A maker of vehicle lamps joins a moulded ABS housing to its cover along a flat rim. It needs a hot plate welder: a floor-standing machine that melts both rims against a heated tool, then presses them together until they set. One operator loads and unloads it by hand from the front, through whole shifts, in a hall at 10 to 40 °C.

We expect to build 40 machines a year, each delivered with tooling for one lamp. Later lamps are taken on by changing the tooling through the loading opening.

The lamp is 320 x 80 mm in outline, with 20 mm corners and 3 mm walls. Its halves are 55 and 20 mm high. The ABS needs hot faces at 250 °C. The site has 400 V three-phase power and air at 0.6 MPa.

Guarding must meet ISO 13855. Nothing may fall when air or power fails.

| Target | Limit |
|---|---|
| Loading opening | at least 750 x 600 mm |
| Room between the loaded halves, machine open | at least 350 mm |
| Evenness of each hot face | within 5 K either way |
| Cold to 250 °C | at most 20 min |
| Pressure on the rim | adjustable, 0.2 to 0.5 MPa |
| Force available on each half, for longer rims | at least 3.5 kN |
| Melt depth and joint depth | adjustable 2 mm either way |
| Rims leaving the heat to rims touching | at most 3 s |
| Mismatch of the two outlines | at most 1 mm |
| Width x depth x height | 1.85 x 2.0 x 2.6 m |
| Mass, for the hall crane | at most 1,200 kg |
| Connected load | at most 7 kW |

---

**What the rim asks for**

The rim is about 756 mm long at mid-wall and 3 mm wide, so its area is 2,270 mm². At 0.2 to 0.5 MPa it needs 0.45 to 1.13 kN. Longer rims raise that to 3.5 kN on each half, and this sizes the structure. The 3 s changeover sizes the moving parts: melted ABS skins over while the heater gets out of the way.

**Where the heater goes**

The heater can leave sideways or to the rear. The hot plates are 460 mm wide and the nests 425 mm, so a side exit needs (460 + 425)/2 = 443 mm just to clear the nest. To the rear, both are 130 mm deep and 130 mm of travel does the same. I take the rear. The stroke is 480 mm, which parks the carrier 205 mm behind the platens, well away from the operator's hands.

The shuttle runs on two size 25 profile rails. Its arms pass inside the guide posts with 15 mm to spare. A 63 mm cylinder pushes a steel bridge behind the arms. The moving mass is about 90 kg. At 1 m/s that is 45 J, and the cylinder adds 1.87 kN x 12 mm = 22 J. Two 40 J absorbers at each end take the 67 J and also locate the heater.

**Two platens and a heater at fixed height**

With one moving platen, the heater would have to float vertically to touch both rims, so the carrier and everything on it would need a second guide. With two moving platens the heater stays at one height. The lower platen has 250 mm of stroke and the upper 300 mm.

I drive them with air. The rim recedes as it melts, and a cylinder keeps its force while it follows. A servo axis would need force control to do that, and mechanical stops set the depth anyway. A 100 mm bore at 0.6 MPa gives 7,854 mm² x 0.6 = 4.7 kN. For low rim pressures, 0.09 MPa under the upper piston (7,363 mm²) carries that platen's weight of about 0.67 kN.

The platens are 30 mm aluminium, about 27 kg each where steel would be 77 kg. Each runs on four ball bushings over 40 mm hardened, chromed posts. Floating joints keep cylinder misalignment out of the bushings.

**Keeping the press force out of the frame**

Bed, four posts and crown form a closed loop, so little of the welding force passes through the welded frame. The crown is 30 mm steel, 290 mm deep, and spans 1,090 mm between posts. At full air the moment is 4,712 x 1,090/4 = 1.28 kNm. Across the cylinder's spigot hole that gives 36 MPa, low for S235.

**Stops set the depth**

Each rim melts 0.5 mm before four threaded stops land on their anvils. The joint is then squeezed 1 mm until two weld stops meet. All are locked by nuts. The melt stops stand 317 mm from the middle, only 15 mm inside the edge of the arms, so their load hardly bends the carrier.

The carrier is 20 mm steel. If one platen arrives alone with 1.13 kN, the carrier sags at most 0.19 mm over its 664 mm span, taking all the force at its middle. Aluminium would sag three times as far, too much beside a melt depth of 0.5 mm. At 3.5 kN steel too could sag 0.6 mm, so for longer rims the flow controls must be set to bring both platens in together. Shock absorbers slow the platens just before the rims touch.

**Holding 250 °C in the tool**

Both hot plates and the melt tool are 5052 aluminium. The melt tool is PTFE-coated so that the melt lets go; the upper plate is bare, so release there is to be tested. Seven 500 W cartridges heat the melt tool and six of 300 W the upper plate, 5.3 kW in all. The lower zone weighs about 7.4 kg: from 10 °C, 7.4 x 900 x 240/3,500 gives 7.6 minutes before losses. Four of the six upper cartridges sit 130 and 185 mm from the middle, near the ends, which lose most heat.

Ceramic spacers, shields and 25 mm of air separate the hot plates from the carrier. Oversize holes and slots let the hot parts grow. The melt tool's rib is cut 1.8 mm short because it grows that much.

**Lining up the halves and changing tools**

Nests stand on pillars and a base, on a 750 x 260 mm tool plate. Each tool plate, and the heater carrier, slides in under two gibs and is held by four spring-closed, air-released pin clamps. Screwed plates would be simpler, but every change would need realigning.

The clearances from press axis to lamp are 0.2 mm in the nest, 0.1 mm at the clamp pins, 0.05 mm at the pillar seats and about 0.04 mm in dowels and guides. That is 0.4 mm for each half.

For a change, the lower platen rises 72 mm to clear the sill and the upper drops 45 mm to clear the lintel.

**Hands, and loss of air**

A 14 mm light curtain guards the opening. The nearest trap, where the platens' front edges pass the sill and header as the press opens, is 165 mm behind it. ISO 13855 then allows 165/2,000 = 0.08 s to stop. Its field runs from 10 mm below the sill to 10 mm above the header's lower edge. If it began 155 mm above the sill, an arm could pass under it; if it ended just under the lintel, a 74 mm slot would stay open over its top.

The button boxes hang below the curtain's bars, which puts the two start buttons only 0.69 m above the floor. They are 960 mm apart and must be pressed together to start a cycle. They need not be held, because the curtain then guards the operator and anyone else. The buttons' height stays open, for it makes a standing operator stoop at every cycle: the boxes must go higher, in front of the bars.

Spring-applied brakes of 6 kN grip both press rods when air is lost. The lower one also backs up the weld. If the balancing air under the upper piston is missing, 4.7 kN plus two platens of about 0.7 kN each is 6.1 kN, slightly more than the brake holds alone, so the lower cylinder stays under air.

The upper lamp half hangs on vacuum behind a check valve. Vacuum always leaks away in the end, so four spring plungers in the upper nest grip the half by its long sides. At 10 N each, and with friction taken as 0.2, they hold 4 x 10 x 0.2 = 8 N; the half weighs 0.19 kg, or 1.9 N. The suction cups, squeezed by 1 mm, can push it down no further than that. The plungers also drag on the welded lamp as the press opens, so the lower nest keeps its vacuum until the upper one has left.

**Making forty a year**

Forty machines do not pay for dies or castings.

- The frame is sawn 60 x 60 x 6 tube, welded, then drilled and tapped. The 6 mm wall takes M6 threads without nuts.
- Welding distorts the frame, so the rail seats are milled on loose strips and shimmed true.
- Skins, doors and cabinet are laser-cut, folded 2 mm sheet, with holes kept clear of the bends.
- Plates and nests are milled, with dowel holes and slots cut in one set-up and rounded inside corners.
- Stops, pillars and strikers are turned from bar.
- Cylinders, guides, absorbers, heaters and controls are bought.

**Order of assembly**

Frame, feet and rail strips come first. Then the bed with its cylinder, the lower platen with its fixture, the posts, upper platen, crown and upper cylinder. The shuttle follows. The heater and upper fixture are built on the bench and slid in from the front. Skins, air panel, cabinet and rear doors close the machine. Last come wiring, levelling, stop setting and trial welds.

**Against the brief**

- Volume: met; no piece needs a die or mould.
- Opening: met, 848 x 705 mm.
- Room between halves: met, 410 mm.
- Evenness: to be tested; estimated at 4 K either way.
- Heat-up: to be tested; 7.6 minutes before losses.
- Whole shifts by hand: not yet met; the start buttons must go higher, as described above.
- Hall at 10 to 40 °C: not yet met, because of the platens' growth described below. The heat inside the cabinet is still to be worked out.
- Rim pressure: the cylinders need 0.06 to 0.23 MPa, within the regulators' 0.01 to 0.8 MPa; seal friction at the low end is to be tested.
- Force: met downward, 4.7 kN. Upward, about 4.0 kN is left after lifting the lower platen. Seal friction and the regulator's pressure drop come off that, so it is to be measured; below 3.5 kN the lower cylinder needs a larger bore.
- Depth adjustment: missed with both depths at their deepest. Each stop moves 3 mm either way, with the platens' absorbers reset for the deepest settings. But 2 mm more melt on each rim and 2 mm more joint depth take 6 mm at the weld stops, and the nests meet after 3 mm. The nests' facing edges must be cut back by more than 3 mm, and the weld stops given the longer travel.
- Changeover: to be tested. The moves in sequence add up to 145 + 480 + 250 + 84 = 959 mm. I estimate 1.8 to 3.2 s before sensor and cushion times, depending on valves and hoses, so it may miss. If it does, the platens must start to close as soon as the heater is clear of them, not once it is parked; this takes an extra sensor. It overlaps only the last 205 mm of the heater's travel, which may not be enough, so the changeover must then be timed again.
- Mismatch: to be tested; clearances allow 0.8 mm before machining errors.
- Size: met, 1.64 x 1.76 x 2.34 m. The price is a shuttle cylinder that sticks out 0.53 m behind the rear doors.
- Mass: about 1,000 kg estimated, to be weighed.
- Connected load: met, 5.5 kW.
- ISO 13855: stopping time is to be tested. The curtain covers the whole opening: its field runs from 810 to 1,600 mm above the floor, the opening from 820 to 1,525 mm. If the platens, or the shuttle, which has no brake, take over 0.08 s to stop, they must be slowed or the curtain moved out.
- Loss of air or power: met. The platens' brakes hold 6 kN against 0.7 kN, and the spring plungers hold the upper lamp half with 8 N against 1.9 N. Their grip is to be tested, and so is whether they mark the housing.

The platens' growth is the weak spot in a warm hall. The aluminium platens outgrow the steel bed and crown by 0.013 mm per kelvin between the posts, which loads the bushings sideways when the platens run warm. From 20 °C to the hall's 40 °C that is already 0.26 mm. Before release, the bushings on one side of each platen must be given room to float sideways.

In the model below the platens still wait until the heater is parked. Whether that has to change depends on the timing test.

design.py (build123d, millimetres) builds the pieces and their assembly, and ends with product, the parts list, where each made piece names the folder of its shop programs. Its other words: bodies: what moves as one, the first standing still; joins: how the copies of a body hold; joints: a tree, each at 0 in the pose drawn; stops: copies that meet at the end of a range; followers: pushed along until they touch; cables: drawn only; order: each copy with the way it comes from, and how far; show: about six seconds of the product at work; yearly: how many are made in a year; spec: the ratings, loads, sizes and flows of such a product. Part 1 of 4:

FILE: design.py
"""Vertical pneumatic hot plate welder with tooling for a slim vehicle lamp."""
from math import radians, tan

from build123d import *


# Body
WIDTH, TOP, SKIRT = 1300, 1890, 50
DEPTH = 1100
SHEET, BEND, FLANGE, ROOF_FLANGE, GAP = 2, 2, 60, 30, 3
FOLD, SIDE = SHEET + BEND, WIDTH / 2
WINDOW_X, SILL_Z, LINTEL_Z, HEADER_Z = 424, 820, 1525, 1590
DOOR_W, DOOR_H, DOOR_Z, DOOR_DEEP, PIVOT = 422, 416, 365, 28, 16
PIVOT_X = DOOR_W - PIVOT
LATCH_X, LATCH_RISE = 46, 22
LATCH_GRIP, CAM_DEEP, LATCH_PEG, HINGE_OFF, HINGE_H = 35, 35.8, 54, (15, 8), 40
REAR_DOOR_W, REAR_DOOR_Z, REAR_HINGE_Z, REAR_LATCH, GUARD_X, GUARD_H = 603, (110, 1873), (350, 1630), (30, 860), 100, 22
BOLT_X, BOLT_Z, BOLT_GUIDE, BOLT_THROW = -40, 935, (28, 58), 25
SIGN_H, SIGN_T, LEGEND_T = 270, 2, 1.5
TAPE, TAPE_PITCH = (830, 25, 1), 115  # foam tape under the sign gives as the acrylic outgrows the steel
FAN_Y, FAN_PITCH, FAN_H = 780, 105, 38

# Frame
TUBE, WALL, TUBE_R, PAD, SHIM = 60, 6, 9, 25, 2
HALF = TUBE / 2
CORNER_X, JAMB_X = SIDE - SHEET - HALF, 480
FRONT_Y, REAR_Y = SHEET + HALF, DEPTH - SHEET - HALF
BASE_Z, DOOR_RAIL_Z, ROOF_RAIL_Z = 125, 606, TOP - SHEET - HALF
POST_SCREW_Z, PANEL_SCREW_Y = (250, 970, 1690), (100, 550, 1000)
RAIL_SCREW_OFF = FRONT_Y - PIVOT

# Press
AXIS_Y, BED_Z, CROWN_Z = 280, 610, 1805
LOWER_Z, HEATER_Z, UPPER_Z = 750, 1210, 1565
PLATE, PLATE_DEEP, PLATEN_W = 30, 290, 1170
BED_RAIL_Z, CROWN_RAIL_Z = (z - SHIM - PAD - HALF for z in (BED_Z - PLATE, CROWN_Z))
POST_D, POST_X, POST_Y, POST_SEAT, POST_EDGE, BUSH_D, BUSH_PITCH, BUSH_FLANGE = 40, 545, 100, 10, 0.7, 60, 55, 13
LOWER_STROKE, UPPER_STROKE, SHUTTLE_STROKE, LOCK = 250, 300, 500, 65
SPARE = 10  # stroke that the shuttle cylinder has left at each stop
SHUTTLE_TRAVEL = SHUTTLE_STROKE - 2 * SPARE
# ISO 15552 by bore: cap, length at no stroke, screw square, screw, spigot, rod, rod shoulder, rod thread, its length, port
CYLINDERS = {100: (120, 138, 89, 10, 55, 25, 51, 20, 40, 21), 63: (78, 121, 56.5, 8, 45, 20, 37, 16, 32, 16.7)}
CAP, REED_Z = 40, (2283, 2207, 2123)  # switches for open, waiting for the lower platen, and welding
JOINT, SHUTTLE_JOINT, RAM, DUCT = 75, 60, 100, 17

# Tooling
TOOL_W, TOOL_DEEP, TOOL_T, TOOL_R = 750, 260, 20, 10
RAMP, RAMP_H = 30, 3  # angle of the ramps and funnels
LOCK_HOLE, LOCK_SLOT = 11, (12.5, 11)
# Gibs, nest bases and melt tool are dowelled and the pillars stand in bored seats, so each half lies within 0.4 of the press axis
DOWEL, DOWEL_L, PIN, TIGHT, EASY, PILLAR_D, PILLAR_SEAT = 6, 24, 12, -0.02, 0.02, 25, 3
DOWEL_SEAT, DOWEL_SLOT = DOWEL_L / 2 + 1, (8, DOWEL + 0.05)  # of two dowels, one stands in a hole and one in a slot that points at it
STOP_PIN_X, STOP_PIN_Y, STOP_PIN_L, KEYWAY = 260, 115, 40, (20, 44)
KEYWAY_Y = STOP_PIN_Y - PIN / 2 - 0.2 + KEYWAY[1] / 2
GIB_X, GIB_H, GIB_SCREW_X, GIB_SCREW_Y = (336, 416), 40, 396, 50
REBATE_X, REBATE_H = TOOL_W / 2 + 0.5, TOOL_T + 0.3
CLAMP, CLAMP_X, CLAMP_Y, CLAMP_SCREWS = 52, 362, 104, ((-20, 20), (20, -20))
SINK_M5, SINK_M6, SINK_M8, SINK_M10 = 7, 7, 9, 11  # counterbores
DAMPER, DAMPER_OUT, DAMPER_STROKE, PLUNGER, STRIKER = 138, (118, 102), 15, 25, 115
WELD_DAMPER_OUT, WELD_STRIKER = 92, 300  # they meet 12 before the rims do
NEST_BASE, NEST_W, NEST_DEEP = (475, 160, 15), 425, 130
UPPER_PILLAR, LOWER_PILLAR = 100, 85
UPPER_NEST = ((NEST_W / 2, 0), (NEST_W / 2, 70), (177, 70), (167, 50), (50, 50), (34, 70))
LOWER_NEST = ((NEST_W / 2, 0), (NEST_W / 2, 37), (181, 37), (171, 75))
NOTCH, NOTCH_DEEP = ((38, 50), (76, 92)), 26
CONTOUR_R, ROOT_R, PLATE_R = 11, 6, 3
UPPER_FLOOR, LOWER_FLOOR, NEST_PLAY = 35, 40, 0.2
UPPER_MOUTH, LOWER_MOUTH = (3.5, 50), (5, 58)  # room round the work and the hot rib, and the height where the funnel begins
LAMP, LAMP_R, HOUSING_H, LENS_H = (320, 80), 20, 55, 20
CUP_X, CUP_RECESS, CUP_LIP, CUP_STEM = 75, 8, 1, 40
GRIP_X, GRIP_Z, GRIP_OUT, GRIP_L = 110, 39.5, 0.6, 14  # spring plungers that hold the upper half when its vacuum is lost
STOP_X, STOP_Y, STOP_D = 317, 100, 20
UPPER_ROD, HEATER_ROD, STOP_CAP, HEATER_ANVIL, MELT_ANVIL, WELD_ANVIL = 120, 55, 50, 70, 160, 297
MELT, UPSET = 0.5, 1  # melted off each rim, and squeezed out of the joint, before the stops meet
STOP_GAP, WELD_STOP = 30 - MELT, 68 - 2 * MELT - UPSET
FOOT_STUD, STOP_STUD, CARRIER_STUD, SOCKET = 18, 48, 38, 26
EDGE, LEAD_IN, RELIEF, TIP_D = 0.5, 1.3, 3, 12
RODS = {  # diameter, length, tapped socket, foot stud, head stud, tip
    "Ram": (40, RAM, 20, None, (20, PLATE - 1), 0),
    "Upper pillar": (PILLAR_D, UPPER_PILLAR + 2 * PILLAR_SEAT, 8, None, (12, FOOT_STUD), 0),
    "Lower pillar": (PILLAR_D, LOWER_PILLAR + 2 * PILLAR_SEAT, 8, None, (12, FOOT_STUD), 0),
    "Upper stop rod": (STOP_D, UPPER_ROD, None, (12, FOOT_STUD), (12, STOP_STUD), 0),
    "Heater stop rod": (STOP_D, HEATER_ROD, None, (12, CARRIER_STUD), (12, STOP_STUD), 0),
    "Stop cap": (STOP_D, STOP_CAP, 12, None, None, 0),
    "Heater anvil": (STOP_D, HEATER_ANVIL, 12, None, None, 15),
    "Melt anvil": (STOP_D, MELT_ANVIL, None, (12, FOOT_STUD), None, 22),
    "Weld anvil": (22, WELD_ANVIL, None, (12, FOOT_STUD), None, 0),
    "Striker": (25, STRIKER, None, (20, 24), None, 30),
    "Weld striker": (25, WELD_STRIKER, None, (20, 24), None, 0),
}
UPPER_MELT, LOWER_MELT, UPPER_WELD, LOWER_WELD = 45, 145, 160, LOWER_STROKE  # strokes until the rims touch

# Heater shuttle
STACK, STACK_GAP, SPACER, STUD, SHORT_STUD = (460, 130, 15), 25, 10, 175, 118
WASHER, TOOL_WASHER = 2.5, 1.5  # conical washers keep the hot joints tight; drawn flat
SHIELD_Z = TOOL_T / 2 + STACK_GAP
HOT_Z = SHIELD_Z + STACK[2] + SPACER
MELT_BASE, MELT_STEP, RIB_H, RIB, RIB_OUT, LOBE = (385, 110, 30), (346, 50), 70, 7, 2, ((50, 30), (50, 60), (35, 75))
RIB_PATH = (LAMP[0] - 1.8, LAMP[1])  # cut short by what it grows at 250 C
HOT_PINS, HOT_PIN_L, HOT_SLOT = [(0, 0), (150, 0)], 80, (16, PIN + 0.05)  # the hot tool's fixed centre, and a slot that it grows along
HEATER_PITCH, HEATER_TAB, UPPER_HEATER = 55, 14, 90
LOWER_HEATERS = [HEATER_PITCH * (i - 3) for i in range(7)]
UPPER_HEATERS = [s * x for s in (-1, 1) for x in (HEATER_PITCH / 2, 130, 185)[::s]]  # three pairs, two of them toward the ends, which lose most heat
ZONE_TAPS = [(x, 0) for x in (0, HEATER_PITCH, -HEATER_PITCH)]  # control probe, cut-out probe, earth
TERMINAL_X, TERMINAL_Y, TERMINAL_H, EARTH_X = (-25, 120, 65, -50), 105, 18, -120
POLES, LEAD_HOLE = [(x, 0) for x in (-26, -12, 12, 26)], (200, TERMINAL_Y)  # neutral and three lives
ARM_X, ARM_T, CHEEK = (332, 510), 25, (25, 110)
CHEEK_X = ARM_X[0] + CHEEK[0] / 2
CHEEK_SCREWS = [(CHEEK_X, y) for y in (-100, 0, 100)]
BRIDGE, BRIDGE_DROP, BRIDGE_SCREW_X = (900, 80, 30), 10, (370, 430)
RAIL_L, RAIL_W, RAIL_Y, RAIL_SEAT, CARRIAGE_Y, CARRIAGE_PITCH = 760, 23, 530, 13, 80, 35  # size 25 profile rail
GUIDE_H, RAIL_SCREWS = 40, [(0, 60 * i) for i in range(-6, 7)]
STRIP_W, STRIP, SHOULDER = 35, 15, 3
STRIP_SCREWS = [(0, (a + b) / 2) for (_, a), (_, b) in zip(RAIL_SCREWS, RAIL_SCREWS[1:])]  # under the rail, between its own screws
BEAM_Z = HEATER_Z - ARM_T - GUIDE_H - STRIP - SHIM - HALF
BRACKET_T, PUSH_Z = 12, HEATER_Z - ARM_T / 2
BUFFER, BUFFER_STROKE, BUFFER_OUT, BUFFER_Z, BUFFER_BLOCK = 100, 12, 30, 1160, (35, 110, 25)  # the shuttle's end absorbers
LOOP_X, LOOP_Y, LOOP_DROP, LOOP_Z, LOOP_HOLE, HANGER_SCREWS = 240, 40, 80, 1040, 40.5, [(-20, 0), (20, 0)]
LOOP_MID = AXIS_Y + TOOL_DEEP / 2 + BRIDGE[2] + LOOP_Y + SHUTTLE_TRAVEL / 2
CONNECTOR, CONNECTOR_X = (94, 45, 56), 140  # size 16B

# Controls
CAB_W, CAB_TOP, CAB_LIP, CAB_MARGIN = 295, 1545, 40, 22
CAB_DEEP, CAB_LATCH_Y, PORTS, PORT_D = 620, 74, [(565, 950), (565, 400)], 70
CAB_X, CAB_MID = SIDE + CAB_W / 2, (SKIRT + CAB_TOP) / 2
CAB_HINGE = (SIDE + CAB_W + HINGE_OFF[1], CAB_DEEP - CAB_MARGIN + HINGE_OFF[0])
CONTROLLERS, SCREEN, ISOLATOR = [(-57, 1474), (57, 1474)], (0, 1241), (0, 944)
LAMP_ROWS, AIR_ROWS, AIR_X = (1402, 1374), (742, 603, 464), 47
HEATER_LAMPS = [(24 * (i - 2.5), z) for z in LAMP_ROWS for i in range(6)]
GAUGES, REGULATORS = [(-AIR_X, z) for z in AIR_ROWS], [(AIR_X, z) for z in AIR_ROWS]
REGULATOR_PORTS = [Plane((x, y, -36), z_dir=(x, y, 0)) for x, y in ((-28, 0), (0, -26), (0, 26))]  # gauge, outlet, inlet
LEGENDS = [*[(x, z - 37) for x, z in CONTROLLERS], *[(0, z - 14) for z in LAMP_ROWS], (0, SCREEN[1] - 94), (0, ISOLATOR[1] - 57),
           *[(x, z - 46) for x, z in GAUGES + REGULATORS]]
TOWER, TOWER_TIERS = (-78, 60), (195, 257, 322, 335)
CAB_FOOT, MAINS_INLET = (90, CAB_DEEP / 2), (-50, 200)
BACK_Y, BACK_W, BACK_DEEP, BACK_Z, DIN_ROWS, DIN_L, BOSS = 330, 380, 20, (790, 1480), (1350, 1100, 880), 360, 15
SERVICE_UNIT, AIR_INLET, AIR_RAIL, HOSE_PORT = (900, 720), (765, 460), (830, 330), (450, 1620)  # on the right panel
BUTTON_HOLE = 22.3
CURTAIN_X, CURTAIN_Y, CURTAIN_Z, CURTAIN, CURTAIN_BRACKET_Z = 576, -30, 790, (30, 830), (880, 1530)  # the field ends 20 inside each end
BRACKET_LEG, BRACKET_SHEET = CURTAIN_X + CURTAIN[0] / 2 - CORNER_X, 4
BOX_X, BOX_Z, BOX_W, BOX_DEEP, BOX_H, BOX_CHAMFER = 430, 585, 205, 100, 115, 22
HOOD_W, HOOD_H, HOOD_DEEP, HOOD_SCREW_Z, SLOPE_Z, SLOPE, START_UP = 100, 145, 50, 128, 72, 20, 34
RESET_X, ESTOP_X, BUTTON_Y = 128, 176, -65
BOX_INLETS, STRAP_T, STRAP_SCREWS = [(520, BOX_Z + 60), (565, BOX_Z + 60)], 6, [(118, 17), (144, 17)]
SKIN_INLETS = [(CURTAIN_X, CURTAIN_Z - 70), *BOX_INLETS]

SIDES = (-1, 1)
CUT = Mode.SUBTRACT
ORIGIN = ((0, 0),)


def corners(x, y):
    return [(i * x, j * y) for i in SIDES for j in SIDES]


def pair(x, y=0):
    return [(-x, y), (x, y)]


def square(pitch):
    return corners(pitch / 2, pitch / 2)


POSTS, MELT_STOPS, WELD_STOPS = corners(POST_X, POST_Y), corners(STOP_X, STOP_Y), pair(STOP_X)
PILLARS, BASE_SCREWS = corners(182, 45) + [(0, -45), (0, 45)], corners(224, 55)
STUDS, MID_STUDS, MELT_SCREWS = corners(210, 50), [(0, -50), (0, 50)], corners(183, 30)
GIB_DOWELS, BASE_DOWELS, MELT_DOWELS = corners(402, 105), pair(BASE_SCREWS[-1][0]), pair(MELT_SCREWS[-1][0])
STOP_PINS, WELD_DAMPERS = pair(STOP_PIN_X, STOP_PIN_Y), pair(POST_X)
BUSH_SCREWS = [(x + u, y + v) for x, y in POSTS for u, v in square(BUSH_PITCH)]
CARRIAGE_SCREWS = [(JAMB_X + u, s * CARRIAGE_Y + v) for s in SIDES for u, v in square(CARRIAGE_PITCH)]
GIB_SCREWS, CLAMPS = [(GIB_SCREW_X, s * GIB_SCREW_Y) for s in SIDES], [(CLAMP_X, s * CLAMP_Y) for s in SIDES]
DAMPER_SEAT = [(GIB_SCREW_X, 0)]
LEVELS = (BASE_Z, BED_RAIL_Z, BEAM_Z, CROWN_RAIL_Z)
PANEL_SCREWS = [(y, z) for z in LEVELS for y in PANEL_SCREW_Y]
FLANGE_SCREWS = [(y, z) for y in (FRONT_Y, REAR_Y) for z in POST_SCREW_Z]
CAB_SCREWS = [(y, z) for y, z in PANEL_SCREWS + FLANGE_SCREWS if y < CAB_DEEP and z < CAB_TOP]
DIN_SCREWS, CUPS, PIVOTS = pair(DIN_L / 2 - 15), pair(CUP_X), pair(PIVOT_X, PIVOT)
GUARD_SCREWS, SERVICE_SCREWS, CONNECTOR_SCREWS, ISOLATOR_SCREWS = pair(18), pair(50), corners(52.5, 22.5), square(72)


# Features: a sketch on a plane, extruded over a span of that plane's normal

def pull(sketch, plane, span, mode):
    extrude(plane.offset(span[0]) * sketch.sketch, span[1] - span[0], dir=plane.z_dir, mode=mode)


def slab(size, span, at=ORIGIN, plane=Plane.XY, r=0, mode=Mode.ADD):
    with BuildSketch() as sketch, Locations(*at):
        RectangleRounded(*size[:2], r) if r else Rectangle(*size[:2])
    pull(sketch, plane, span, mode)


def disc(d, span, at=ORIGIN, plane=Plane.XY, mode=Mode.ADD):
    with BuildSketch() as sketch, Locations(*at):
        Circle(d / 2)
    pull(sketch, plane, span, mode)


def hexagon(flats, span, mode=Mode.ADD):
    with BuildSketch() as sketch:
        RegularPolygon(flats / 2, 6, major_radius=False)
    pull(sketch, Plane.XY, span, mode)


def holes(d, span, at=ORIGIN, plane=Plane.XY):
    disc(d, span, at, plane, CUT)


PITCH = {4: 0.7, 5: 0.8, 6: 1, 8: 1.25, 10: 1.5, 12: 1.75, 16: 2, 20: 1.5}
TAP_DRILL = {4: 3.3, 5: 4.2, 6: 5, 8: 6.8, 10: 8.5, 12: 10.2, 16: 14, 20: 18.5}


def blind_taps(d, span, at=ORIGIN, plane=Plane.XY):
    """Tapped over the span, and drilled three pitches deeper."""
    holes(d, span, at, plane)
    holes(TAP_DRILL[d], (span[1], span[1] + 3 * PITCH[d] * (1 if span[1] > span[0] else -1)), at, plane)


def contour(half, span, mode=Mode.ADD):
    """A symmetric front outline from its right half, rounded at all but its outermost corners and, unless it is a cut, its lowest ones."""
    with BuildSketch() as sketch:
        Polygon(*half, *[(-x, z) for x, z in half[::-1]], align=None)
        fillet([v for v in sketch.vertices() if abs(v.X) < NEST_W / 2 and (v.Y > half[0][1] or mode == CUT)], CONTOUR_R)
    pull(sketch, Plane.XZ, span, mode)


def folded(path, span, plane=Plane.XY, t=SHEET):
    """Sheet that lies on the left of a path and is bent at its corners to a radius of one thickness."""
    points = [Vector(p) for p in path]
    radii = [2 * t if (b - a).cross(c - b).Z > 0 else t for a, b, c in zip(points, points[1:], points[2:])]
    with BuildSketch() as sketch:
        with BuildLine():
            FilletPolyline(*path, radius=radii)
            offset(amount=t, side=Side.LEFT)
        make_face()
    pull(sketch, plane, span, Mode.ADD)


def handed(part, side):
    return part if side > 0 else part.mirror(Plane.YZ)


def about(centre, points):
    return [(centre[0] + x, centre[1] + y) for x, y in points]


def lamp_sketch(grow, size=LAMP):
    with BuildSketch() as outline:
        RectangleRounded(size[0] + 2 * grow, size[1] + 2 * grow, LAMP_R + grow)
    return outline


def lamp_outline(grow, span, mode=Mode.ADD, size=LAMP):
    pull(lamp_sketch(grow, size), Plane.XY, span, mode)


def latch_holes(x, y, span, plane=Plane.XY):
    holes(BUTTON_HOLE, span, [(x, y)], plane)
    holes(5.5, span, [(x, y - LATCH_PEG)], plane)  # a peg keeps the latch from turning


# Frame

def tube(span, plane):
    slab((TUBE, TUBE), span, plane=plane, r=TUBE_R)
    slab((TUBE - 2 * WALL,) * 2, span, plane=plane, r=TUBE_R - WALL, mode=CUT)


def make_corner_post():
    with BuildPart() as post:
        tube((SKIRT + PAD, TOP - SHEET - PAD), Plane.XY)
        holes(6, (-HALF, HALF), [(0, z) for z in POST_SCREW_Z], Plane.YZ)
        holes(6, (0, HALF), [(0, z) for z in CURTAIN_BRACKET_Z], Plane.XZ)
    return post.part


def make_jamb_post():
    with BuildPart() as post:
        tube((BASE_Z + HALF, ROOF_RAIL_Z - HALF), Plane.XY)
        holes(6, (0, HALF), [(0, BOX_Z + HOOD_SCREW_Z)], Plane.XZ)
    return post.part


def make_side_rail():
    with BuildPart() as rail:
        tube((FRONT_Y + HALF, REAR_Y - HALF), Plane.ZX)
        holes(6, (0, HALF), [(y, 0) for y in PANEL_SCREW_Y], Plane.YZ)
    return rail.part


def make_rail_beam():
    """Both beams are drilled for their strips from one jig, on the welded frame."""
    with BuildPart() as beam:
        tube((FRONT_Y + HALF, REAR_Y - HALF), Plane.ZX)
        holes(6, (0, HALF), about((0, RAIL_Y), STRIP_SCREWS))
        holes(6, (-HALF, 0), [(0, PANEL_SCREW_Y[1])])  # earth point
    return beam.part


def make_cross_rail():
    with BuildPart() as rail:
        tube((HALF - CORNER_X, CORNER_X - HALF), Plane.YZ)
        holes(6, (0, HALF), pair(PIVOT_X, -RAIL_SCREW_OFF))
    return rail.part


def make_rear_rail():
    with BuildPart() as rail:
        tube((HALF - CORNER_X, CORNER_X - HALF), Plane.YZ)
        holes(9, (-HALF, 0), [(BOLT_X, RAIL_SCREW_OFF)])
        holes(5, (-HALF, 0), about((GUARD_X, RAIL_SCREW_OFF), GUARD_SCREWS))
    return rail.part


def make_sill_rail():
    with BuildPart() as rail:
        tube((HALF - JAMB_X, JAMB_X - HALF), Plane.YZ)
        holes(6, (0, HALF), pair(PIVOT_X, -RAIL_SCREW_OFF))
    return rail.part


def make_pad(thread=16):
    with BuildPart() as pad:
        slab((TUBE, TUBE), (0, PAD), r=TUBE_R)
        holes(thread, (0, PAD))
    return pad.part


def make_post_cap():
    return make_pad(12)


def make_rail_strip():
    """Screwed to its beam on shims; seat and shoulder are clocked in to those of the other strip before the screws are drawn tight."""
    with BuildPart() as strip:
        slab((STRIP_W, RAIL_L), (0, STRIP + SHOULDER))
        slab((STRIP_W, RAIL_L), (STRIP, STRIP + SHOULDER), [((RAIL_W - STRIP_W) / 2, 0)], mode=CUT)
        holes(6, (0, STRIP), RAIL_SCREWS)
        holes(6.6, (0, STRIP), STRIP_SCREWS)
        holes(11, (STRIP - SINK_M6, STRIP), STRIP_SCREWS)
    return strip.part


def make_absorber_block():
    with BuildPart() as block:
        slab(BUFFER_BLOCK, (-BUFFER_BLOCK[2], 0), [(0, 20 - BUFFER_BLOCK[1] / 2)])
        holes(20, (-BUFFER_BLOCK[2], 0))
    return block.part

# Shims are picked for thickness at assembly, to level bed, crown and rail strips on the welded frame.

def make_plate_shim(size=50, hole=17.5):
    with BuildPart() as shim:
        slab((size, size), (0, SHIM), r=4)
        holes(hole, (0, SHIM))
    return shim.part


def make_strip_shim():
    return make_plate_shim(STRIP_W, 7)


def make_mullion():
    with BuildPart() as mullion:
        slab((40, DOOR_RAIL_Z - BASE_Z - TUBE), (-LATCH_GRIP, -DOOR_DEEP - SHEET), plane=Plane.XZ)
    return mullion.part


def make_cylinder_bracket():
    _, _, pitch, screw, spigot, *_ = CYLINDERS[63]
    with BuildPart() as bracket:
        slab((140, 165), (0, BRACKET_T), [(0, -32.5)], r=8)
        holes(spigot + 0.5, (0, BRACKET_T))
        holes(screw + 1, (0, BRACKET_T), square(pitch))
    return bracket.part

# Skins and doors

def make_front_skin():
    with BuildPart() as skin:
        folded([(-SIDE, FLANGE), (-SIDE, 0), (SIDE, 0), (SIDE, FLANGE)], (SKIRT, TOP))
        slab((2 * WINDOW_X + SHEET, FLANGE), (SILL_Z - 2 * GAP, TOP), mode=CUT)
        slab((2 * (DOOR_W + GAP), DOOR_H + 2 * GAP), (-SHEET, 0), [(0, DOOR_Z)], Plane.XZ, mode=CUT)
        holes(7, (-SIDE, SIDE), [(FRONT_Y, z) for z in POST_SCREW_Z], Plane.YZ)
        for d, places in ((7, [(CORNER_X, z) for z in CURTAIN_BRACKET_Z] + [(JAMB_X, BOX_Z + HOOD_SCREW_Z)]),
                          (5.5, [(BOX_X + x, BOX_Z + z) for x, z in STRAP_SCREWS]), (12.3, SKIN_INLETS)):
            holes(d, (-SHEET, 0), [(s * x, z) for s in SIDES for x, z in places], Plane.XZ)
    return skin.part


def make_jamb():
    reach = (ROOF_RAIL_Z - HALF - SILL_Z) / 2 - 1
    with BuildPart() as jamb:
        folded([(0, FLANGE + 5), (0, SHEET), (22, SHEET)], (-reach, reach))
    return jamb.part


def make_header():
    setback = 50
    with BuildPart() as header:
        folded([(0, TOP), (0, HEADER_Z), (setback, HEADER_Z - setback), (setback, LINTEL_Z)], (-WINDOW_X, WINDOW_X), Plane.YZ)
    return header.part


def make_sign():
    with BuildPart() as sign:
        slab((2 * WINDOW_X, SIGN_H), (0, SIGN_T), r=2)
    return sign.part


def make_sill():
    with BuildPart() as sill:
        folded([(FLANGE + 5, SILL_Z), (-SHEET, SILL_Z), (-SHEET, SILL_Z - 40)], (EDGE - WINDOW_X, WINDOW_X - EDGE), Plane.YZ)
        holes(7, (SILL_Z - SHEET, SILL_Z), PIVOTS)
    return sill.part


def make_roof():
    sheet = (-SHEET, 0)
    with BuildPart() as roof:
        folded([(SIDE, -ROOF_FLANGE), (SIDE, 0), (-SIDE, 0), (-SIDE, -ROOF_FLANGE)], (SHEET - DEPTH, -SHEET), Plane.XZ)
        slab((2 * FOLD, 2 * (FLANGE + SHEET)), (-ROOF_FLANGE, 0), pair(SIDE) + pair(SIDE, DEPTH), mode=CUT)
        slab((130, 130), sheet, [(0, AXIS_Y)], r=6, mode=CUT)
        holes(14, sheet, [(s * CORNER_X, y) for s in SIDES for y in (FRONT_Y, REAR_Y)])
        holes(7, sheet, PIVOTS)
        slab((6, 84), sheet, [(10 * i, FAN_Y) for i in range(-4, 5)], r=2, mode=CUT)  # fume outlet
        holes(4.5, sheet, [(x, FAN_Y + y) for x, y in square(FAN_PITCH)])
    return roof.part


def make_left_panel():
    top = TOP - ROOF_FLANGE - SHEET
    with BuildPart() as panel:
        slab((DEPTH - FLANGE - 2 * SHEET, top - SKIRT), (0, SHEET), [((DEPTH + FLANGE) / 2, (top + SKIRT) / 2)], Plane.YZ, r=2)
        holes(7, (0, SHEET), PANEL_SCREWS + [(REAR_Y, z) for z in POST_SCREW_Z], Plane.YZ)
    return panel.part


def make_right_panel():
    with BuildPart() as panel:
        add(make_left_panel())
        for d, places in ((PORT_D, PORTS), (40, [HOSE_PORT]), (BUTTON_HOLE, [AIR_INLET]), (5.5, about(AIR_RAIL, DIN_SCREWS)),
                          (7, about(SERVICE_UNIT, SERVICE_SCREWS) + about((LOOP_MID, LOOP_Z), HANGER_SCREWS))):
            holes(d, (0, SHEET), places, Plane.YZ)
    return panel.part


def make_rear_door(side):
    """The left door is bolted to the rear rail; the cam of the right one turns behind its edge."""
    (low, high), seam, deep = REAR_DOOR_Z, GAP / 2, -LATCH_GRIP
    with BuildPart() as door:
        folded([(REAR_DOOR_W, deep), (REAR_DOOR_W, 0), (seam, 0), (seam, deep)], (low + FOLD, high - FOLD))
        folded([(deep, low), (0, low), (0, high), (deep, high)], (seam + FOLD, REAR_DOOR_W - FOLD), Plane.YZ)
        slab((90, 110), (0, -deep), [(0, PUSH_Z + 10)], Plane.XZ, r=6, mode=CUT)
        if side > 0:
            latch_holes(*REAR_LATCH, (0, SHEET), Plane.XZ)
            holes(5.5, (0, SHEET), about((GUARD_X, BEAM_Z - HALF - GUARD_H / 2), GUARD_SCREWS), Plane.XZ)
    return handed(door.part, side)


def make_door(side):
    """The left door has a lip, which the latched right door holds against the mullion."""
    lip, edge = [(-14, DOOR_DEEP)] if side < 0 else [], DOOR_H / 2
    with BuildPart() as door:
        folded([*lip, (GAP / 2, DOOR_DEEP), (GAP / 2, 0), (DOOR_W, 0), (DOOR_W, DOOR_DEEP)], (FOLD - edge, edge - FOLD))
        folded([(DOOR_DEEP, edge), (0, edge), (0, -edge), (DOOR_DEEP, -edge)], (GAP / 2 + FOLD, DOOR_W - FOLD), Plane.YZ)
        holes(8.5, (-edge, edge), PIVOTS[1:])
        if side > 0:
            latch_holes(LATCH_X, LATCH_RISE, (-SHEET, 0), Plane.XZ)
    return handed(door.part, side)


# Press

def make_press_plate():
    _, _, pitch, screw, spigot, *_ = CYLINDERS[100]
    with BuildPart() as plate:
        slab((2 * CORNER_X + 50, PLATE_DEEP), (-PLATE, 0), r=PLATE_R)
        holes(POST_D, (-POST_SEAT, 0), POSTS)
        chamfer(plate.edges(Select.LAST).group_by(Axis.Z)[-1], LEAD_IN)
        holes(17.5, (-PLATE, 0), POSTS + corners(CORNER_X, POST_Y))
        holes(spigot + 0.2, (-PLATE, 0))
        holes(screw + 1, (-PLATE, 0), square(pitch))
    return plate.part


def make_guide_post():
    length = CROWN_Z - BED_Z + 2 * POST_SEAT
    with BuildPart() as post:
        disc(POST_D - 0.05, (0, length))  # ground to this size, it is 39.98 (g6) over the chrome
        chamfer(post.edges().filter_by(GeomType.CIRCLE), POST_EDGE)
        blind_taps(16, (0, 35))
        blind_taps(16, (length, length - 35))
    return post.part


def make_platen():
    with BuildPart() as platen:
        slab((PLATEN_W, PLATE_DEEP), (-PLATE, 0), r=PLATE_R)
        holes(BUSH_D + 0.03, (-PLATE, 0), POSTS)
        chamfer(platen.edges(Select.LAST).group_by(Axis.Z)[0], LEAD_IN)
        holes(8, (-PLATE, 0), BUSH_SCREWS)
        holes(10, (-PLATE, 0), corners(GIB_SCREW_X, GIB_SCREW_Y))
        holes(20, (-PLATE, 0), [*ORIGIN, *WELD_DAMPERS])
        holes(DOWEL + TIGHT, (-PLATE, 0), GIB_DOWELS)
        holes(PIN + TIGHT, (-PLATE, 0), STOP_PINS)
    return platen.part


def make_gib():
    with BuildPart() as gib:
        slab((GIB_X[1] - GIB_X[0], TOOL_DEEP), (0, GIB_H), [(sum(GIB_X) / 2, 0)])
        slab((2 * REBATE_X, TOOL_DEEP), (0, REBATE_H), mode=CUT)
        holes(16 + EASY, (0, GIB_H), CLAMPS)  # guides the rod of the clamp
        holes(DOWEL + EASY, (0, GIB_H), GIB_DOWELS[2:3])
        slab(DOWEL_SLOT[::-1], (0, DOWEL_SEAT), GIB_DOWELS[3:], r=DOWEL / 2, mode=CUT)
        blind_taps(5, (GIB_H, GIB_H - 13), [(x + u, y + v) for x, y in CLAMPS for u, v in CLAMP_SCREWS])
        holes(11, (0, GIB_H), GIB_SCREWS)
        holes(18, (GIB_H - SINK_M10, GIB_H), GIB_SCREWS)
        holes(20, (0, GIB_H), DAMPER_SEAT)
    return gib.part


# Turned rods: a stud or a tapped socket at the foot, and on some a stud at the head

def rod(name):
    d, length, socket, foot, head, tip = RODS[name]
    with BuildPart() as piece:
        disc(d, (0, length - tip))
        chamfer(piece.edges().filter_by(GeomType.CIRCLE), EDGE)
        if tip:
            disc(TIP_D, (length - tip, length))
            chamfer(piece.edges().sort_by(Axis.Z)[-1], LEAD_IN)
        for stud, plane in ((foot, Plane.YX), (head, Plane.XY.offset(length))):
            if stud:
                size, reach = stud
                disc(size - 2 * LEAD_IN, (0, RELIEF), plane=plane)
                disc(size, (RELIEF, reach), plane=plane)
                chamfer(piece.edges().sort_by(Axis((0, 0, 0), plane.z_dir))[-1], LEAD_IN)
        if socket:
            blind_taps(socket, (0, SOCKET))
        holes(5.5, (-d, d), [(0, length - tip - 8)], Plane.YZ)  # for a tommy bar
    return piece.part


def make_ram():
    return rod("Ram")


def make_upper_pillar():
    return rod("Upper pillar")


def make_lower_pillar():
    return rod("Lower pillar")


def make_upper_stop_rod():
    return rod("Upper stop rod")


def make_heater_stop_rod():
    return rod("Heater stop rod")


def make_stop_cap():
    return rod("Stop cap")


def make_heater_anvil():
    return rod("Heater anvil")


def make_melt_anvil():
    return rod("Melt anvil")


def make_weld_anvil():
    return rod("Weld anvil")


def make_striker():
    return rod("Striker")


def make_weld_striker():
    return rod("Weld striker")


# Fixtures

def slide_plate():
    """A plate that slides in under the gibs from the front, ramped edge first."""
    edge, run = TOOL_DEEP / 2, RAMP_H / tan(radians(RAMP))
    slab((TOOL_W, TOOL_DEEP), (0, TOOL_T), r=TOOL_R)
    with BuildSketch() as ramps:
        Polygon((edge - run, 0), (edge, 0), (edge, RAMP_H), align=None)
        Polygon((edge, TOOL_T - RAMP_H), (edge, TOOL_T), (edge - run, TOOL_T), align=None)
    pull(ramps, Plane.YZ, (-TOOL_W, TOOL_W), CUT)


def make_tool_plate():
    """Its keyways end on the platen's stop pins; turned round, it stops 21 short and the clamps can't lock."""
    with BuildPart() as plate:
        slide_plate()
        slab(KEYWAY, (0, TOOL_T), pair(STOP_PIN_X, KEYWAY_Y), r=8, mode=CUT)
        holes(LOCK_HOLE, (0, TOOL_T), corners(CLAMP_X, CLAMP_Y))
        holes(12, (0, TOOL_T), MELT_STOPS + WELD_STOPS)
        holes(10, (0, TOOL_T), BASE_SCREWS)
        holes(DOWEL + TIGHT, (0, TOOL_T), BASE_DOWELS)
    return plate.part


def make_nest_base():
    top = NEST_BASE[2]
    with BuildPart() as base:
        slab(NEST_BASE, (0, top), r=PLATE_R)
        holes(11, (0, top), BASE_SCREWS)
        holes(DOWEL + EASY, (0, top), BASE_DOWELS[:1])
        slab(DOWEL_SLOT, (0, top), BASE_DOWELS[1:], r=DOWEL / 2, mode=CUT)
        holes(9, (0, top), PILLARS)
        holes(15, (0, SINK_M8), PILLARS)
        holes(PILLAR_D + 0.05, (top - PILLAR_SEAT, top), PILLARS)
    return base.part


def nest_seats(floor, room, ledge):
    """A wide mouth and a funnel lead the work into its pocket; under that, the seats of cups and pillars."""
    lamp_outline(room, (ledge, 80), CUT)
    loft([Pos(0, 0, ledge - (room - grow) / tan(radians(RAMP))) * lamp_sketch(grow).face() for grow in (room, 0)], mode=CUT)
    lamp_outline(NEST_PLAY, (floor, ledge), CUT)
    holes(34, (floor - CUP_RECESS, floor), CUPS)
    holes(10, (0, floor), CUPS)
    holes(PILLAR_D + 0.05, (0, PILLAR_SEAT), PILLARS)
    blind_taps(12, (0, PILLAR_SEAT + FOOT_STUD + 3), PILLARS)


def make_upper_nest():
    with BuildPart() as nest:
        contour(UPPER_NEST, (-NEST_DEEP / 2, NEST_DEEP / 2))
        nest_seats(UPPER_FLOOR, *UPPER_MOUTH)
        holes(6, (-NEST_DEEP / 2, NEST_DEEP / 2), pair(GRIP_X, GRIP_Z), Plane.XZ)  # for the spring plungers
    return nest.part


def make_lower_nest():
    with BuildPart() as nest:
        contour(LOWER_NEST, (-NEST_DEEP / 2, NEST_DEEP / 2))
        contour(NOTCH, (NEST_DEEP / 2 - NOTCH_DEEP, NEST_DEEP / 2), CUT)
        nest_seats(LOWER_FLOOR, *LOWER_MOUTH)
    return nest.part


# Shuttle and heater

def make_arm(side):
    back = -side * TOOL_DEEP / 2
    with BuildPart() as arm:
        slab((ARM_X[1] - ARM_X[0], TOOL_DEEP), (-ARM_T, 0), [(sum(ARM_X) / 2, 0)])
        holes(6.6, (-ARM_T, 0), CARRIAGE_SCREWS)
        holes(11, (-SINK_M6, 0), CARRIAGE_SCREWS)
        holes(10, (-ARM_T, 0), GIB_SCREWS)
        holes(DOWEL + TIGHT, (-ARM_T, 0), GIB_DOWELS[2:])
        holes(20, (-ARM_T, 0), DAMPER_SEAT)
        holes(9, (-ARM_T, 0), CHEEK_SCREWS)
        holes(15, (-SINK_M8, 0), CHEEK_SCREWS)
        blind_taps(8, (back, back + side * 18), [(x, -ARM_T / 2) for x in BRIDGE_SCREW_X], Plane.XZ)
    return arm.part


def make_cheek():
    with BuildPart() as cheek:
        slab((CHEEK[0], TOOL_DEEP), (-CHEEK[1], 0))
        blind_taps(8, (0, -18), [(0, y) for _, y in CHEEK_SCREWS])
    return cheek.part


def make_bridge():
    """Its ends land on the shuttle absorbers, and its face is the back stop of the carrier."""
    with BuildPart() as bridge:
        slab(BRIDGE, (0, BRIDGE[2]), [(0, BRIDGE_DROP)])
        holes(9, (0, BRIDGE[2]), [(s * x, 0) for s in SIDES for x in BRIDGE_SCREW_X])
        holes(16, (0, BRIDGE[2]))
        blind_taps(6, (0, 13), about((-LOOP_X, 0), HANGER_SCREWS))
        blind_taps(5, (0, 13), about((-CONNECTOR_X, BRIDGE_DROP), CONNECTOR_SCREWS))
    return bridge.part


def make_cable_hanger():
    with BuildPart() as hanger:
        folded([(0, 15), (0, -LOOP_DROP), (LOOP_Y + 32, -LOOP_DROP)], (-32, 32), Plane.YZ)
        fillet(hanger.edges().filter_by(Axis.Z).group_by(Axis.Y)[-1], 12)
        holes(7, (-SHEET, 0), HANGER_SCREWS, Plane.XZ)
        holes(LOOP_HOLE, (-LOOP_DROP, 0), [(0, LOOP_Y)])
    return hanger.part


def make_carrier():
    with BuildPart() as carrier:
        slide_plate()
        holes(LOCK_HOLE, (0, TOOL_T), CLAMPS)
        slab(LOCK_SLOT, (0, TOOL_T), [(-x, y) for x, y in CLAMPS], r=5, mode=CUT)  # room to grow when warm
        holes(11, (0, TOOL_T), STUDS + MID_STUDS)
        holes(PIN + TIGHT, (0, TOOL_T), [(-x, y) for x, y in HOT_PINS])
        holes(13, (0, TOOL_T), MELT_STOPS)
        holes(30, (0, TOOL_T), [*WELD_STOPS, LEAD_HOLE])
        holes(5, (0, TOOL_T), [(x, TERMINAL_Y) for x in TERMINAL_X])
        holes(6, (0, TOOL_T), [(EARTH_X, TERMINAL_Y)])
    return carrier.part


def make_heat_shield():
    with BuildPart() as shield:
        slab(STACK, (0, STACK[2]), r=PLATE_R)
        holes(11, (0, STACK[2]), STUDS + MID_STUDS)
        holes(14, (0, STACK[2]), HOT_PINS)
    return shield.part


def make_upper_hot_plate():
    rear, mid = -STACK[1] / 2, STACK[2] / 2
    with BuildPart() as plate:
        slab(STACK, (0, STACK[2]), r=PLATE_R)
        holes(14, (0, STACK[2]), STUDS)  # room to grow when hot
        holes(10, (rear, rear + UPPER_HEATER + 3), [(x, mid) for x in UPPER_HEATERS], Plane.XZ)
        blind_taps(4, (rear, rear + 9), [(x + HEATER_TAB, mid) for x in UPPER_HEATERS], Plane.XZ)
        blind_taps(6, (rear, rear + 16), [(x, mid) for x, _ in ZONE_TAPS], Plane.XZ)
    return plate.part


def make_lower_hot_plate():
    with BuildPart() as plate:
        slab(STACK, (0, STACK[2]), r=PLATE_R)
        holes(14, (0, STACK[2]), STUDS)
        holes(PIN + EASY, (0, STACK[2]), HOT_PINS[:1])
        slab(HOT_SLOT, (0, STACK[2]), HOT_PINS[1:], r=PIN / 2, mode=CUT)
        holes(6.6, (0, STACK[2]), MELT_SCREWS)
        holes(DOWEL + TIGHT, (0, STACK[2]), MELT_DOWELS)
    return plate.part

def make_melt_tool():
    """Aluminium under a bronze-coloured PTFE coat, from which the melt lets go."""
    face, base, rib = MELT_BASE[1] / 2, MELT_BASE[2], LAMP[1] / 2 + RIB_OUT
    with BuildPart() as tool:
        slab(MELT_BASE, (0, base), r=PLATE_R)
        slab((MELT_STEP[0], 2 * rib), (base, MELT_STEP[1]), r=LAMP_R)
        lamp_outline(RIB_OUT, (base, RIB_H), size=RIB_PATH)
        lamp_outline(RIB_OUT - RIB, (MELT_STEP[1], RIB_H), CUT, RIB_PATH)
        contour(LOBE, (rib, face))
        fillet([e for e in tool.edges().filter_by(Axis.Y).filter_by_position(Axis.Z, base, base) if abs(e.center().X) < 60], ROOT_R)
        holes(16, (-face, face), [(x, base / 2) for x in LOWER_HEATERS], Plane.XZ)
        blind_taps(4, (-face, 9 - face), [(x - HEATER_TAB, base / 2) for x in LOWER_HEATERS], Plane.XZ)
        blind_taps(6, (-face, 16 - face), [(HEATER_PITCH / 2 - x, base / 2) for x, _ in ZONE_TAPS], Plane.XZ)
        holes(6.6, (0, base), MELT_SCREWS)
        holes(DOWEL - 0.2, (0, base), MELT_DOWELS)
        holes(DOWEL + EASY, (0, DOWEL_SEAT), MELT_DOWELS[:1])  # hole and slot go part way, so that a hot dowel can't drop out
        slab(DOWEL_SLOT, (0, DOWEL_SEAT), MELT_DOWELS[1:], r=DOWEL / 2, mode=CUT)
    return tool.part

# Cabinet and button boxes

def make_cabinet():
    w, face = CAB_W / 2, (-SHEET, 0)
    with BuildPart() as shell:
        folded([(w, CAB_DEEP - CAB_LIP), (w, CAB_DEEP), (-w, CAB_DEEP), (-w, 0), (w, 0), (w, CAB_LIP)], (SKIRT, CAB_TOP))
        slab((45, 45), face, CONTROLLERS, Plane.XZ, mode=CUT)  # IEC 61554 cut-out
        slab((215, 152), face, [SCREEN], Plane.XZ, mode=CUT)
        for d, places in ((8.2, HEATER_LAMPS), (BUTTON_HOLE, [ISOLATOR]), (4.5, about(ISOLATOR, ISOLATOR_SCREWS)), (40.5, GAUGES), (36.5, REGULATORS)):
            holes(d, face, places, Plane.XZ)
        holes(25.3, (-CAB_DEEP, SHEET - CAB_DEEP), [MAINS_INLET], Plane.XZ)
        holes(7, (-w, 0), CAB_SCREWS, Plane.YZ)
        holes(PORT_D, (-w, 0), PORTS, Plane.YZ)
    return shell.part


def cabinet_lid(d, place):
    with BuildPart() as lid:
        folded([(CAB_W / 2, -CAB_LIP), (CAB_W / 2, 0), (SHEET - CAB_W / 2, 0)], (SHEET - CAB_DEEP, -SHEET), Plane.XZ)
        slab((2 * FOLD, 2 * CAB_LIP + 1), (-CAB_LIP, 0), [(CAB_W / 2, 0), (CAB_W / 2, CAB_DEEP)], mode=CUT)
        ends = lid.edges().filter_by(Axis.Z).group_by(Axis.Y)
        fillet((ends[0] + ends[-1]).group_by(Axis.X)[0], BEND)
        holes(d, (-SHEET, 0), [place])
    return lid.part


def make_cabinet_top():
    return cabinet_lid(BUTTON_HOLE, TOWER)


def make_cabinet_floor():
    return cabinet_lid(18, CAB_FOOT)


def make_cabinet_door():
    w, h, deep = CAB_DEEP / 2 - CAB_MARGIN, (CAB_TOP - SKIRT) / 2 - CAB_MARGIN, SHEET - LATCH_GRIP
    with BuildPart() as door:
        folded([(w, deep), (w, 0), (-w, 0), (-w, deep)], (FOLD - h, h - FOLD), Plane.XZ)
        folded([(h, deep), (h, 0), (-h, 0), (-h, deep)], (FOLD - w, w - FOLD), Plane.YZ)
        latch_holes(CAB_LATCH_Y - CAB_DEEP / 2, 0, (-SHEET, 0))
        slab((160, 5), (-SHEET, 0), [(0, s * (520 + 15 * i)) for s in SIDES for i in range(6)], r=2, mode=CUT)  # vents
    return door.part


def make_backplate():
    w, sheet = BACK_W / 2, (-SHEET, 0)
    with BuildPart() as plate:
        folded([(-BACK_DEEP, -w), (0, -w), (0, w), (-BACK_DEEP, w)], BACK_Z)
        holes(5.5, sheet, [(y, z) for y, _ in DIN_SCREWS for z in DIN_ROWS], Plane.YZ)
    return plate.part


def box_path(sloped, back):
    """Side outline of a button box, from its top at y = back round the front to its bottom."""
    front = SLOPE_Z if sloped else BOX_H
    rise = sloped * (BOX_DEEP + back) * tan(radians(SLOPE))
    return [(back, front + rise), (-BOX_DEEP, front), (-BOX_DEEP, BOX_CHAMFER), (BOX_CHAMFER - BOX_DEEP, 0), (max(back, 0), 0)]


START_SEAT = Pos(0, -BOX_DEEP, SLOPE_Z) * Rot(SLOPE, 0, 0) * Pos(0, START_UP)


def make_button_box(side):
    with BuildPart() as box:
        folded(box_path(True, -GAP), (0, HOOD_W - SHEET), Plane.YZ)
        folded([(-BOX_DEEP, SLOPE_Z - 6), *box_path(False, 0)[2:]], (HOOD_W - SHEET, HOOD_W), Plane.YZ)
        folded(box_path(False, 0), (HOOD_W, BOX_W), Plane.YZ)
        holes(BUTTON_HOLE, (BOX_H - SHEET, BOX_H), [(RESET_X, BUTTON_Y), (ESTOP_X, BUTTON_Y)])  # IEC 60947-5-1 button holes
        holes(BUTTON_HOLE, (-GAP, 1), [(HOOD_W / 2, 0)], Plane(START_SEAT))
    return handed(box.part, side)


def make_box_wall(sloped=False):
    with BuildPart() as wall:
        with BuildSketch(Plane.YZ) as outline:
            Polygon(*box_path(sloped, SHEET), align=None)
            offset(amount=-SHEET, kind=Kind.INTERSECTION)
            fillet(outline.vertices(), BEND)
        extrude(amount=SHEET)
    return wall.part


def make_box_cheek():
    return make_box_wall(sloped=True)


def make_hood():
    w = HOOD_W / 2
    with BuildPart() as hood:
        folded([(w, SLOPE_Z), (w, HOOD_H), (-w, HOOD_H), (-w, SLOPE_Z)], (FOLD, HOOD_DEEP), Plane.XZ)
        split(bisect_by=Plane(START_SEAT))
        folded([(0, HOOD_H - 36), (0, HOOD_H), (-HOOD_DEEP, HOOD_H)], (FOLD - w, w - FOLD), Plane.YZ)
        holes(7, (0, SHEET), [(0, HOOD_SCREW_Z)], Plane.XZ)
    return hood.part


def make_box_strap():
    with BuildPart() as strap:
        slab((BOX_W - HOOD_W - 2 * SHEET, 30), (-STRAP_T / 2, STRAP_T / 2), [((BOX_W + HOOD_W) / 2, SHEET + 15)], Plane.XZ)
        holes(5, (-STRAP_T, STRAP_T), STRAP_SCREWS, Plane.XZ)
    return strap.part


def make_curtain_bracket():
    with BuildPart() as bracket:
        folded([(16, 0), (BRACKET_LEG, 0), (BRACKET_LEG, CURTAIN_Y - 12)], (-14, 14), t=BRACKET_SHEET)
        fillet(bracket.edges().filter_by(Axis.Y).group_by(Axis.X)[-1], 8)
        holes(7, (0, BRACKET_SHEET), plane=Plane.XZ)
        holes(7, (BRACKET_LEG, 0), [(CURTAIN_Y, 0)], Plane.YZ)
    return bracket.part


def make_legend_plate():
    with BuildPart() as plate:
        slab((54, 14), (0, LEGEND_T), r=1)
    return plate.part


# Bought fasteners

HEADS = {4: (7, 3), 5: (8.5, 4), 6: (10, 5), 8: (13, 6), 10: (16, 8), 16: (24, 14)}


def stepped(*steps, bore=0):
    """A round part from (diameter, from, to) steps."""
    with BuildPart() as piece:
        for d, *span in steps:
            disc(d, span)
        if bore:
            Hole(bore / 2)
    return piece.part


def make_ring(bore, d, height):
    return stepped((d, 0, height), bore=bore)


def make_stud(length):
    return stepped((10, -length, 0))


def make_dowel(d, length):
    with BuildPart() as dowel:
        disc(d, (0, length))
        chamfer(dowel.edges().filter_by(GeomType.CIRCLE), d / 10)
    return dowel.part


def make_e_clip():
    with BuildPart() as clip:
        add(make_ring(6, 12, 0.7))
        slab((12, 5.2), (0, 0.7), [(6, 0)], mode=CUT)
    return clip.part


def make_cap_screw(d, length):
    with BuildPart() as screw:
        disc(d, (-length, 0))
        disc(HEADS[d][0], (0, d))
        hexagon(HEADS[d][1], (0.45 * d, d), CUT)
    return screw.part


def make_button_screw(d, length):
    with BuildPart() as screw:
        disc(d + 4.5, (0, 0.55 * d))
        fillet(screw.edges().sort_by(Axis.Z)[-1], 0.45 * d)
        disc(d, (-length, 0))
        hexagon(d - 2, (0.2 * d, d), CUT)
    return screw.part


def make_nut(d, flats, height):
    with BuildPart() as nut:
        hexagon(flats, (0, height))
        Hole(d / 2)
    return nut.part


def make_lock_nut():
    with BuildPart() as nut:
        hexagon(7, (0, 3.2))
        disc(6.2, (3.2, 5))
        Hole(2)
    return nut.part


def make_hex_stud(d, length, flats, height, tail=None, bore=0):
    """A bolt, probe or gland: thread below z = 0, hexagon and tail above."""
    with BuildPart() as stud:
        disc(d, (-length, 0))
        hexagon(flats, (0, height))
        if tail:
            disc(tail[0], (height, tail[1]))
        if bore:
            Hole(bore / 2)
    return stud.part


def make_foot():
    with BuildPart() as foot:
        disc(60, (0, 22))
        chamfer(foot.edges().sort_by(Axis.Z)[-1], 14)
        hexagon(17, (22, 30))
        disc(16, (30, SKIRT + 2 * PAD))
    return foot.part


def make_eye_bolt():
    with BuildPart() as bolt:
        with Locations(Plane.XZ.shift_origin((0, 0, 26))):
            Torus(21, 6)
        split(bisect_by=Plane.XY.offset(1))
        disc(30, (0, 10))
        disc(12, (-20.5, 0))
    return bolt.part


def make_grommet(hole, grip):
    with BuildPart() as grommet:
        add(stepped((hole + 4, 0, 2), (hole, -grip, 0), (hole + 1.2, -grip - 3, -grip)))
        chamfer(grommet.edges().sort_by(Axis.Z)[0], 1)
        Hole(hole / 2 - 3)
    return grommet.part


def make_sign_tape():
    with BuildPart() as tape:
        slab(TAPE, (0, TAPE[2]))
    return tape.part


def make_earth_boss():
    with BuildPart() as boss:
        disc(8, (0, BOSS))
        holes(6, (BOSS - 9, BOSS))
    return boss.part


def make_pivot_screw():
    with BuildPart() as screw:
        add(stepped((6, -11, 0), (8, 0, 6), (13, 6, 11.5)))
        hexagon(4, (8, 11.5), CUT)
    return screw.part


# Bought pneumatics and guides

def make_cylinder(bore, stroke, lock=0):
    cap, dead, pitch, screw, spigot, rod_d, shoulder, _, _, port = CYLINDERS[bore]
    end = -lock - dead - stroke
    with BuildPart() as body:
        slab((cap, cap), (-lock - CAP, 0), r=8)
        slab((cap, cap), (end, end + CAP), r=8)
        disc(bore + 7, (end, 0))
        disc(screw, (end, 0), square(pitch))
        disc(spigot, (0, shoulder - 16))
        holes(bore, (end + CAP, -lock - CAP))
        holes(rod_d + 0.1, (-lock - CAP, shoulder))
        holes(screw, (-20, 0), square(pitch))
        holes(12, (end + CAP / 2 - 6, 6 - lock - CAP / 2), [(0, DUCT - cap / 2)])
        holes(port, (cap / 2 - 14, cap / 2), [(0, -lock - CAP / 2), (0, end + CAP / 2)], Plane.XZ)
    return body.part


def make_piston_rod(bore, stroke, lock=0):
    _, dead, _, _, _, rod_d, shoulder, thread, reach, _ = CYLINDERS[bore]
    back = CAP - lock - dead - stroke
    return stepped((bore - 0.1, back, back + dead - 2 * CAP), (rod_d, back, shoulder), (thread, shoulder, shoulder + reach))


def make_floating_joint(d, length):
    with BuildPart() as joint:
        disc(d, (0, d + 3))
        hexagon(1.5 * d, (-length, 0))
        disc(2.75 * d, (-0.55 * length, -10))
        holes(d, (-length, 1.5 * d - length))
    return joint.part


def make_flow_control(port):
    with BuildPart() as valve:
        add(stepped((port, -10, 0), (port + 4, 0, 26), (12, 26, 38)))
        disc(18, (0, 34), [(0, 14)], Plane.YZ)
        holes(10, (0, 34), [(0, 14)], Plane.YZ)  # push-in socket for 10 mm hose
        holes(12, (-10, 21))
    return valve.part


def make_reed_switch():
    with BuildPart() as switch:
        slab((30, 12), (-12, 12), [(3, -10)], r=2)
        slab((13, 8), (-12, 12), [(0, -1.8)])
        holes(10, (-12, 12))
    return switch.part


def make_tool_clamp():
    """Its cone draws a tool in from 2 aside; then its spring presses the shoulder of the rod on the plate."""
    shoulder, pin = TOOL_T - GIB_H, LOCK_HOLE - 0.2
    with BuildPart() as clamp:
        slab((CLAMP, CLAMP), (0, CLAMP), r=4)
        slab((4, 6), (0, CLAMP), corners(8, CLAMP / 2), mode=CUT)
        disc(16, (shoulder, 0))
        disc(pin, (shoulder - 5, 0))
        with Locations((0, 0, shoulder - 7)):
            Cone(pin / 2 - 4 * tan(radians(RAMP)), pin / 2, 4)
        holes(5.5, (0, CLAMP), CLAMP_SCREWS)
        holes(9, (CLAMP - SINK_M5, CLAMP), CLAMP_SCREWS)
    return clamp.part


def make_shock_absorber(length):
    with BuildPart() as body:
        disc(20, (-length, 0))
        holes(6.1, (-2 * PLUNGER, 0))
    return body.part


def make_absorber_plunger():
    return stepped((6, -PLUNGER, DAMPER_STROKE), (16, DAMPER_STROKE, PLUNGER))


def make_shuttle_plunger():
    return stepped((6, -PLUNGER, BUFFER_STROKE))


def make_air_service_unit():
    with BuildPart() as body:
        slab((130, 64), (0, 70), r=4)
        disc(56, (32, 140), [(-32, 36)], Plane.XZ)  # bowl
        fillet(body.edges().sort_by(Axis.Y)[0], 14)
        disc(10, (140, 160), [(-32, 36)], Plane.XZ)  # drain
        disc(40, (-62, -32), [(32, 36)], Plane.XZ)  # shut-off knob, with a hole for a padlock
        holes(8, (0, 70), [(32, 52)])
        holes(21, (-65, 65), [(0, 36)], Plane.YZ)  # G1/2
        holes(6, (0, 12), SERVICE_SCREWS)
    return body.part


def make_bushing():
    with BuildPart() as bushing:
        slab((75, 75), (-BUSH_FLANGE, 0), r=8)
        disc(BUSH_D, (0, 151 - BUSH_FLANGE))
        Hole(POST_D / 2)
        holes(9, (-BUSH_FLANGE, 0), square(BUSH_PITCH))
    return bushing.part


def make_profile_rail():
    with BuildPart() as rail:
        slab((RAIL_W, RAIL_L), (0, 22))
        slab((6, RAIL_L), (8, 14), pair(RAIL_W / 2), mode=CUT)
        holes(7, (0, 22), RAIL_SCREWS)
        holes(11, (RAIL_SEAT, 22), RAIL_SCREWS)
    return rail.part
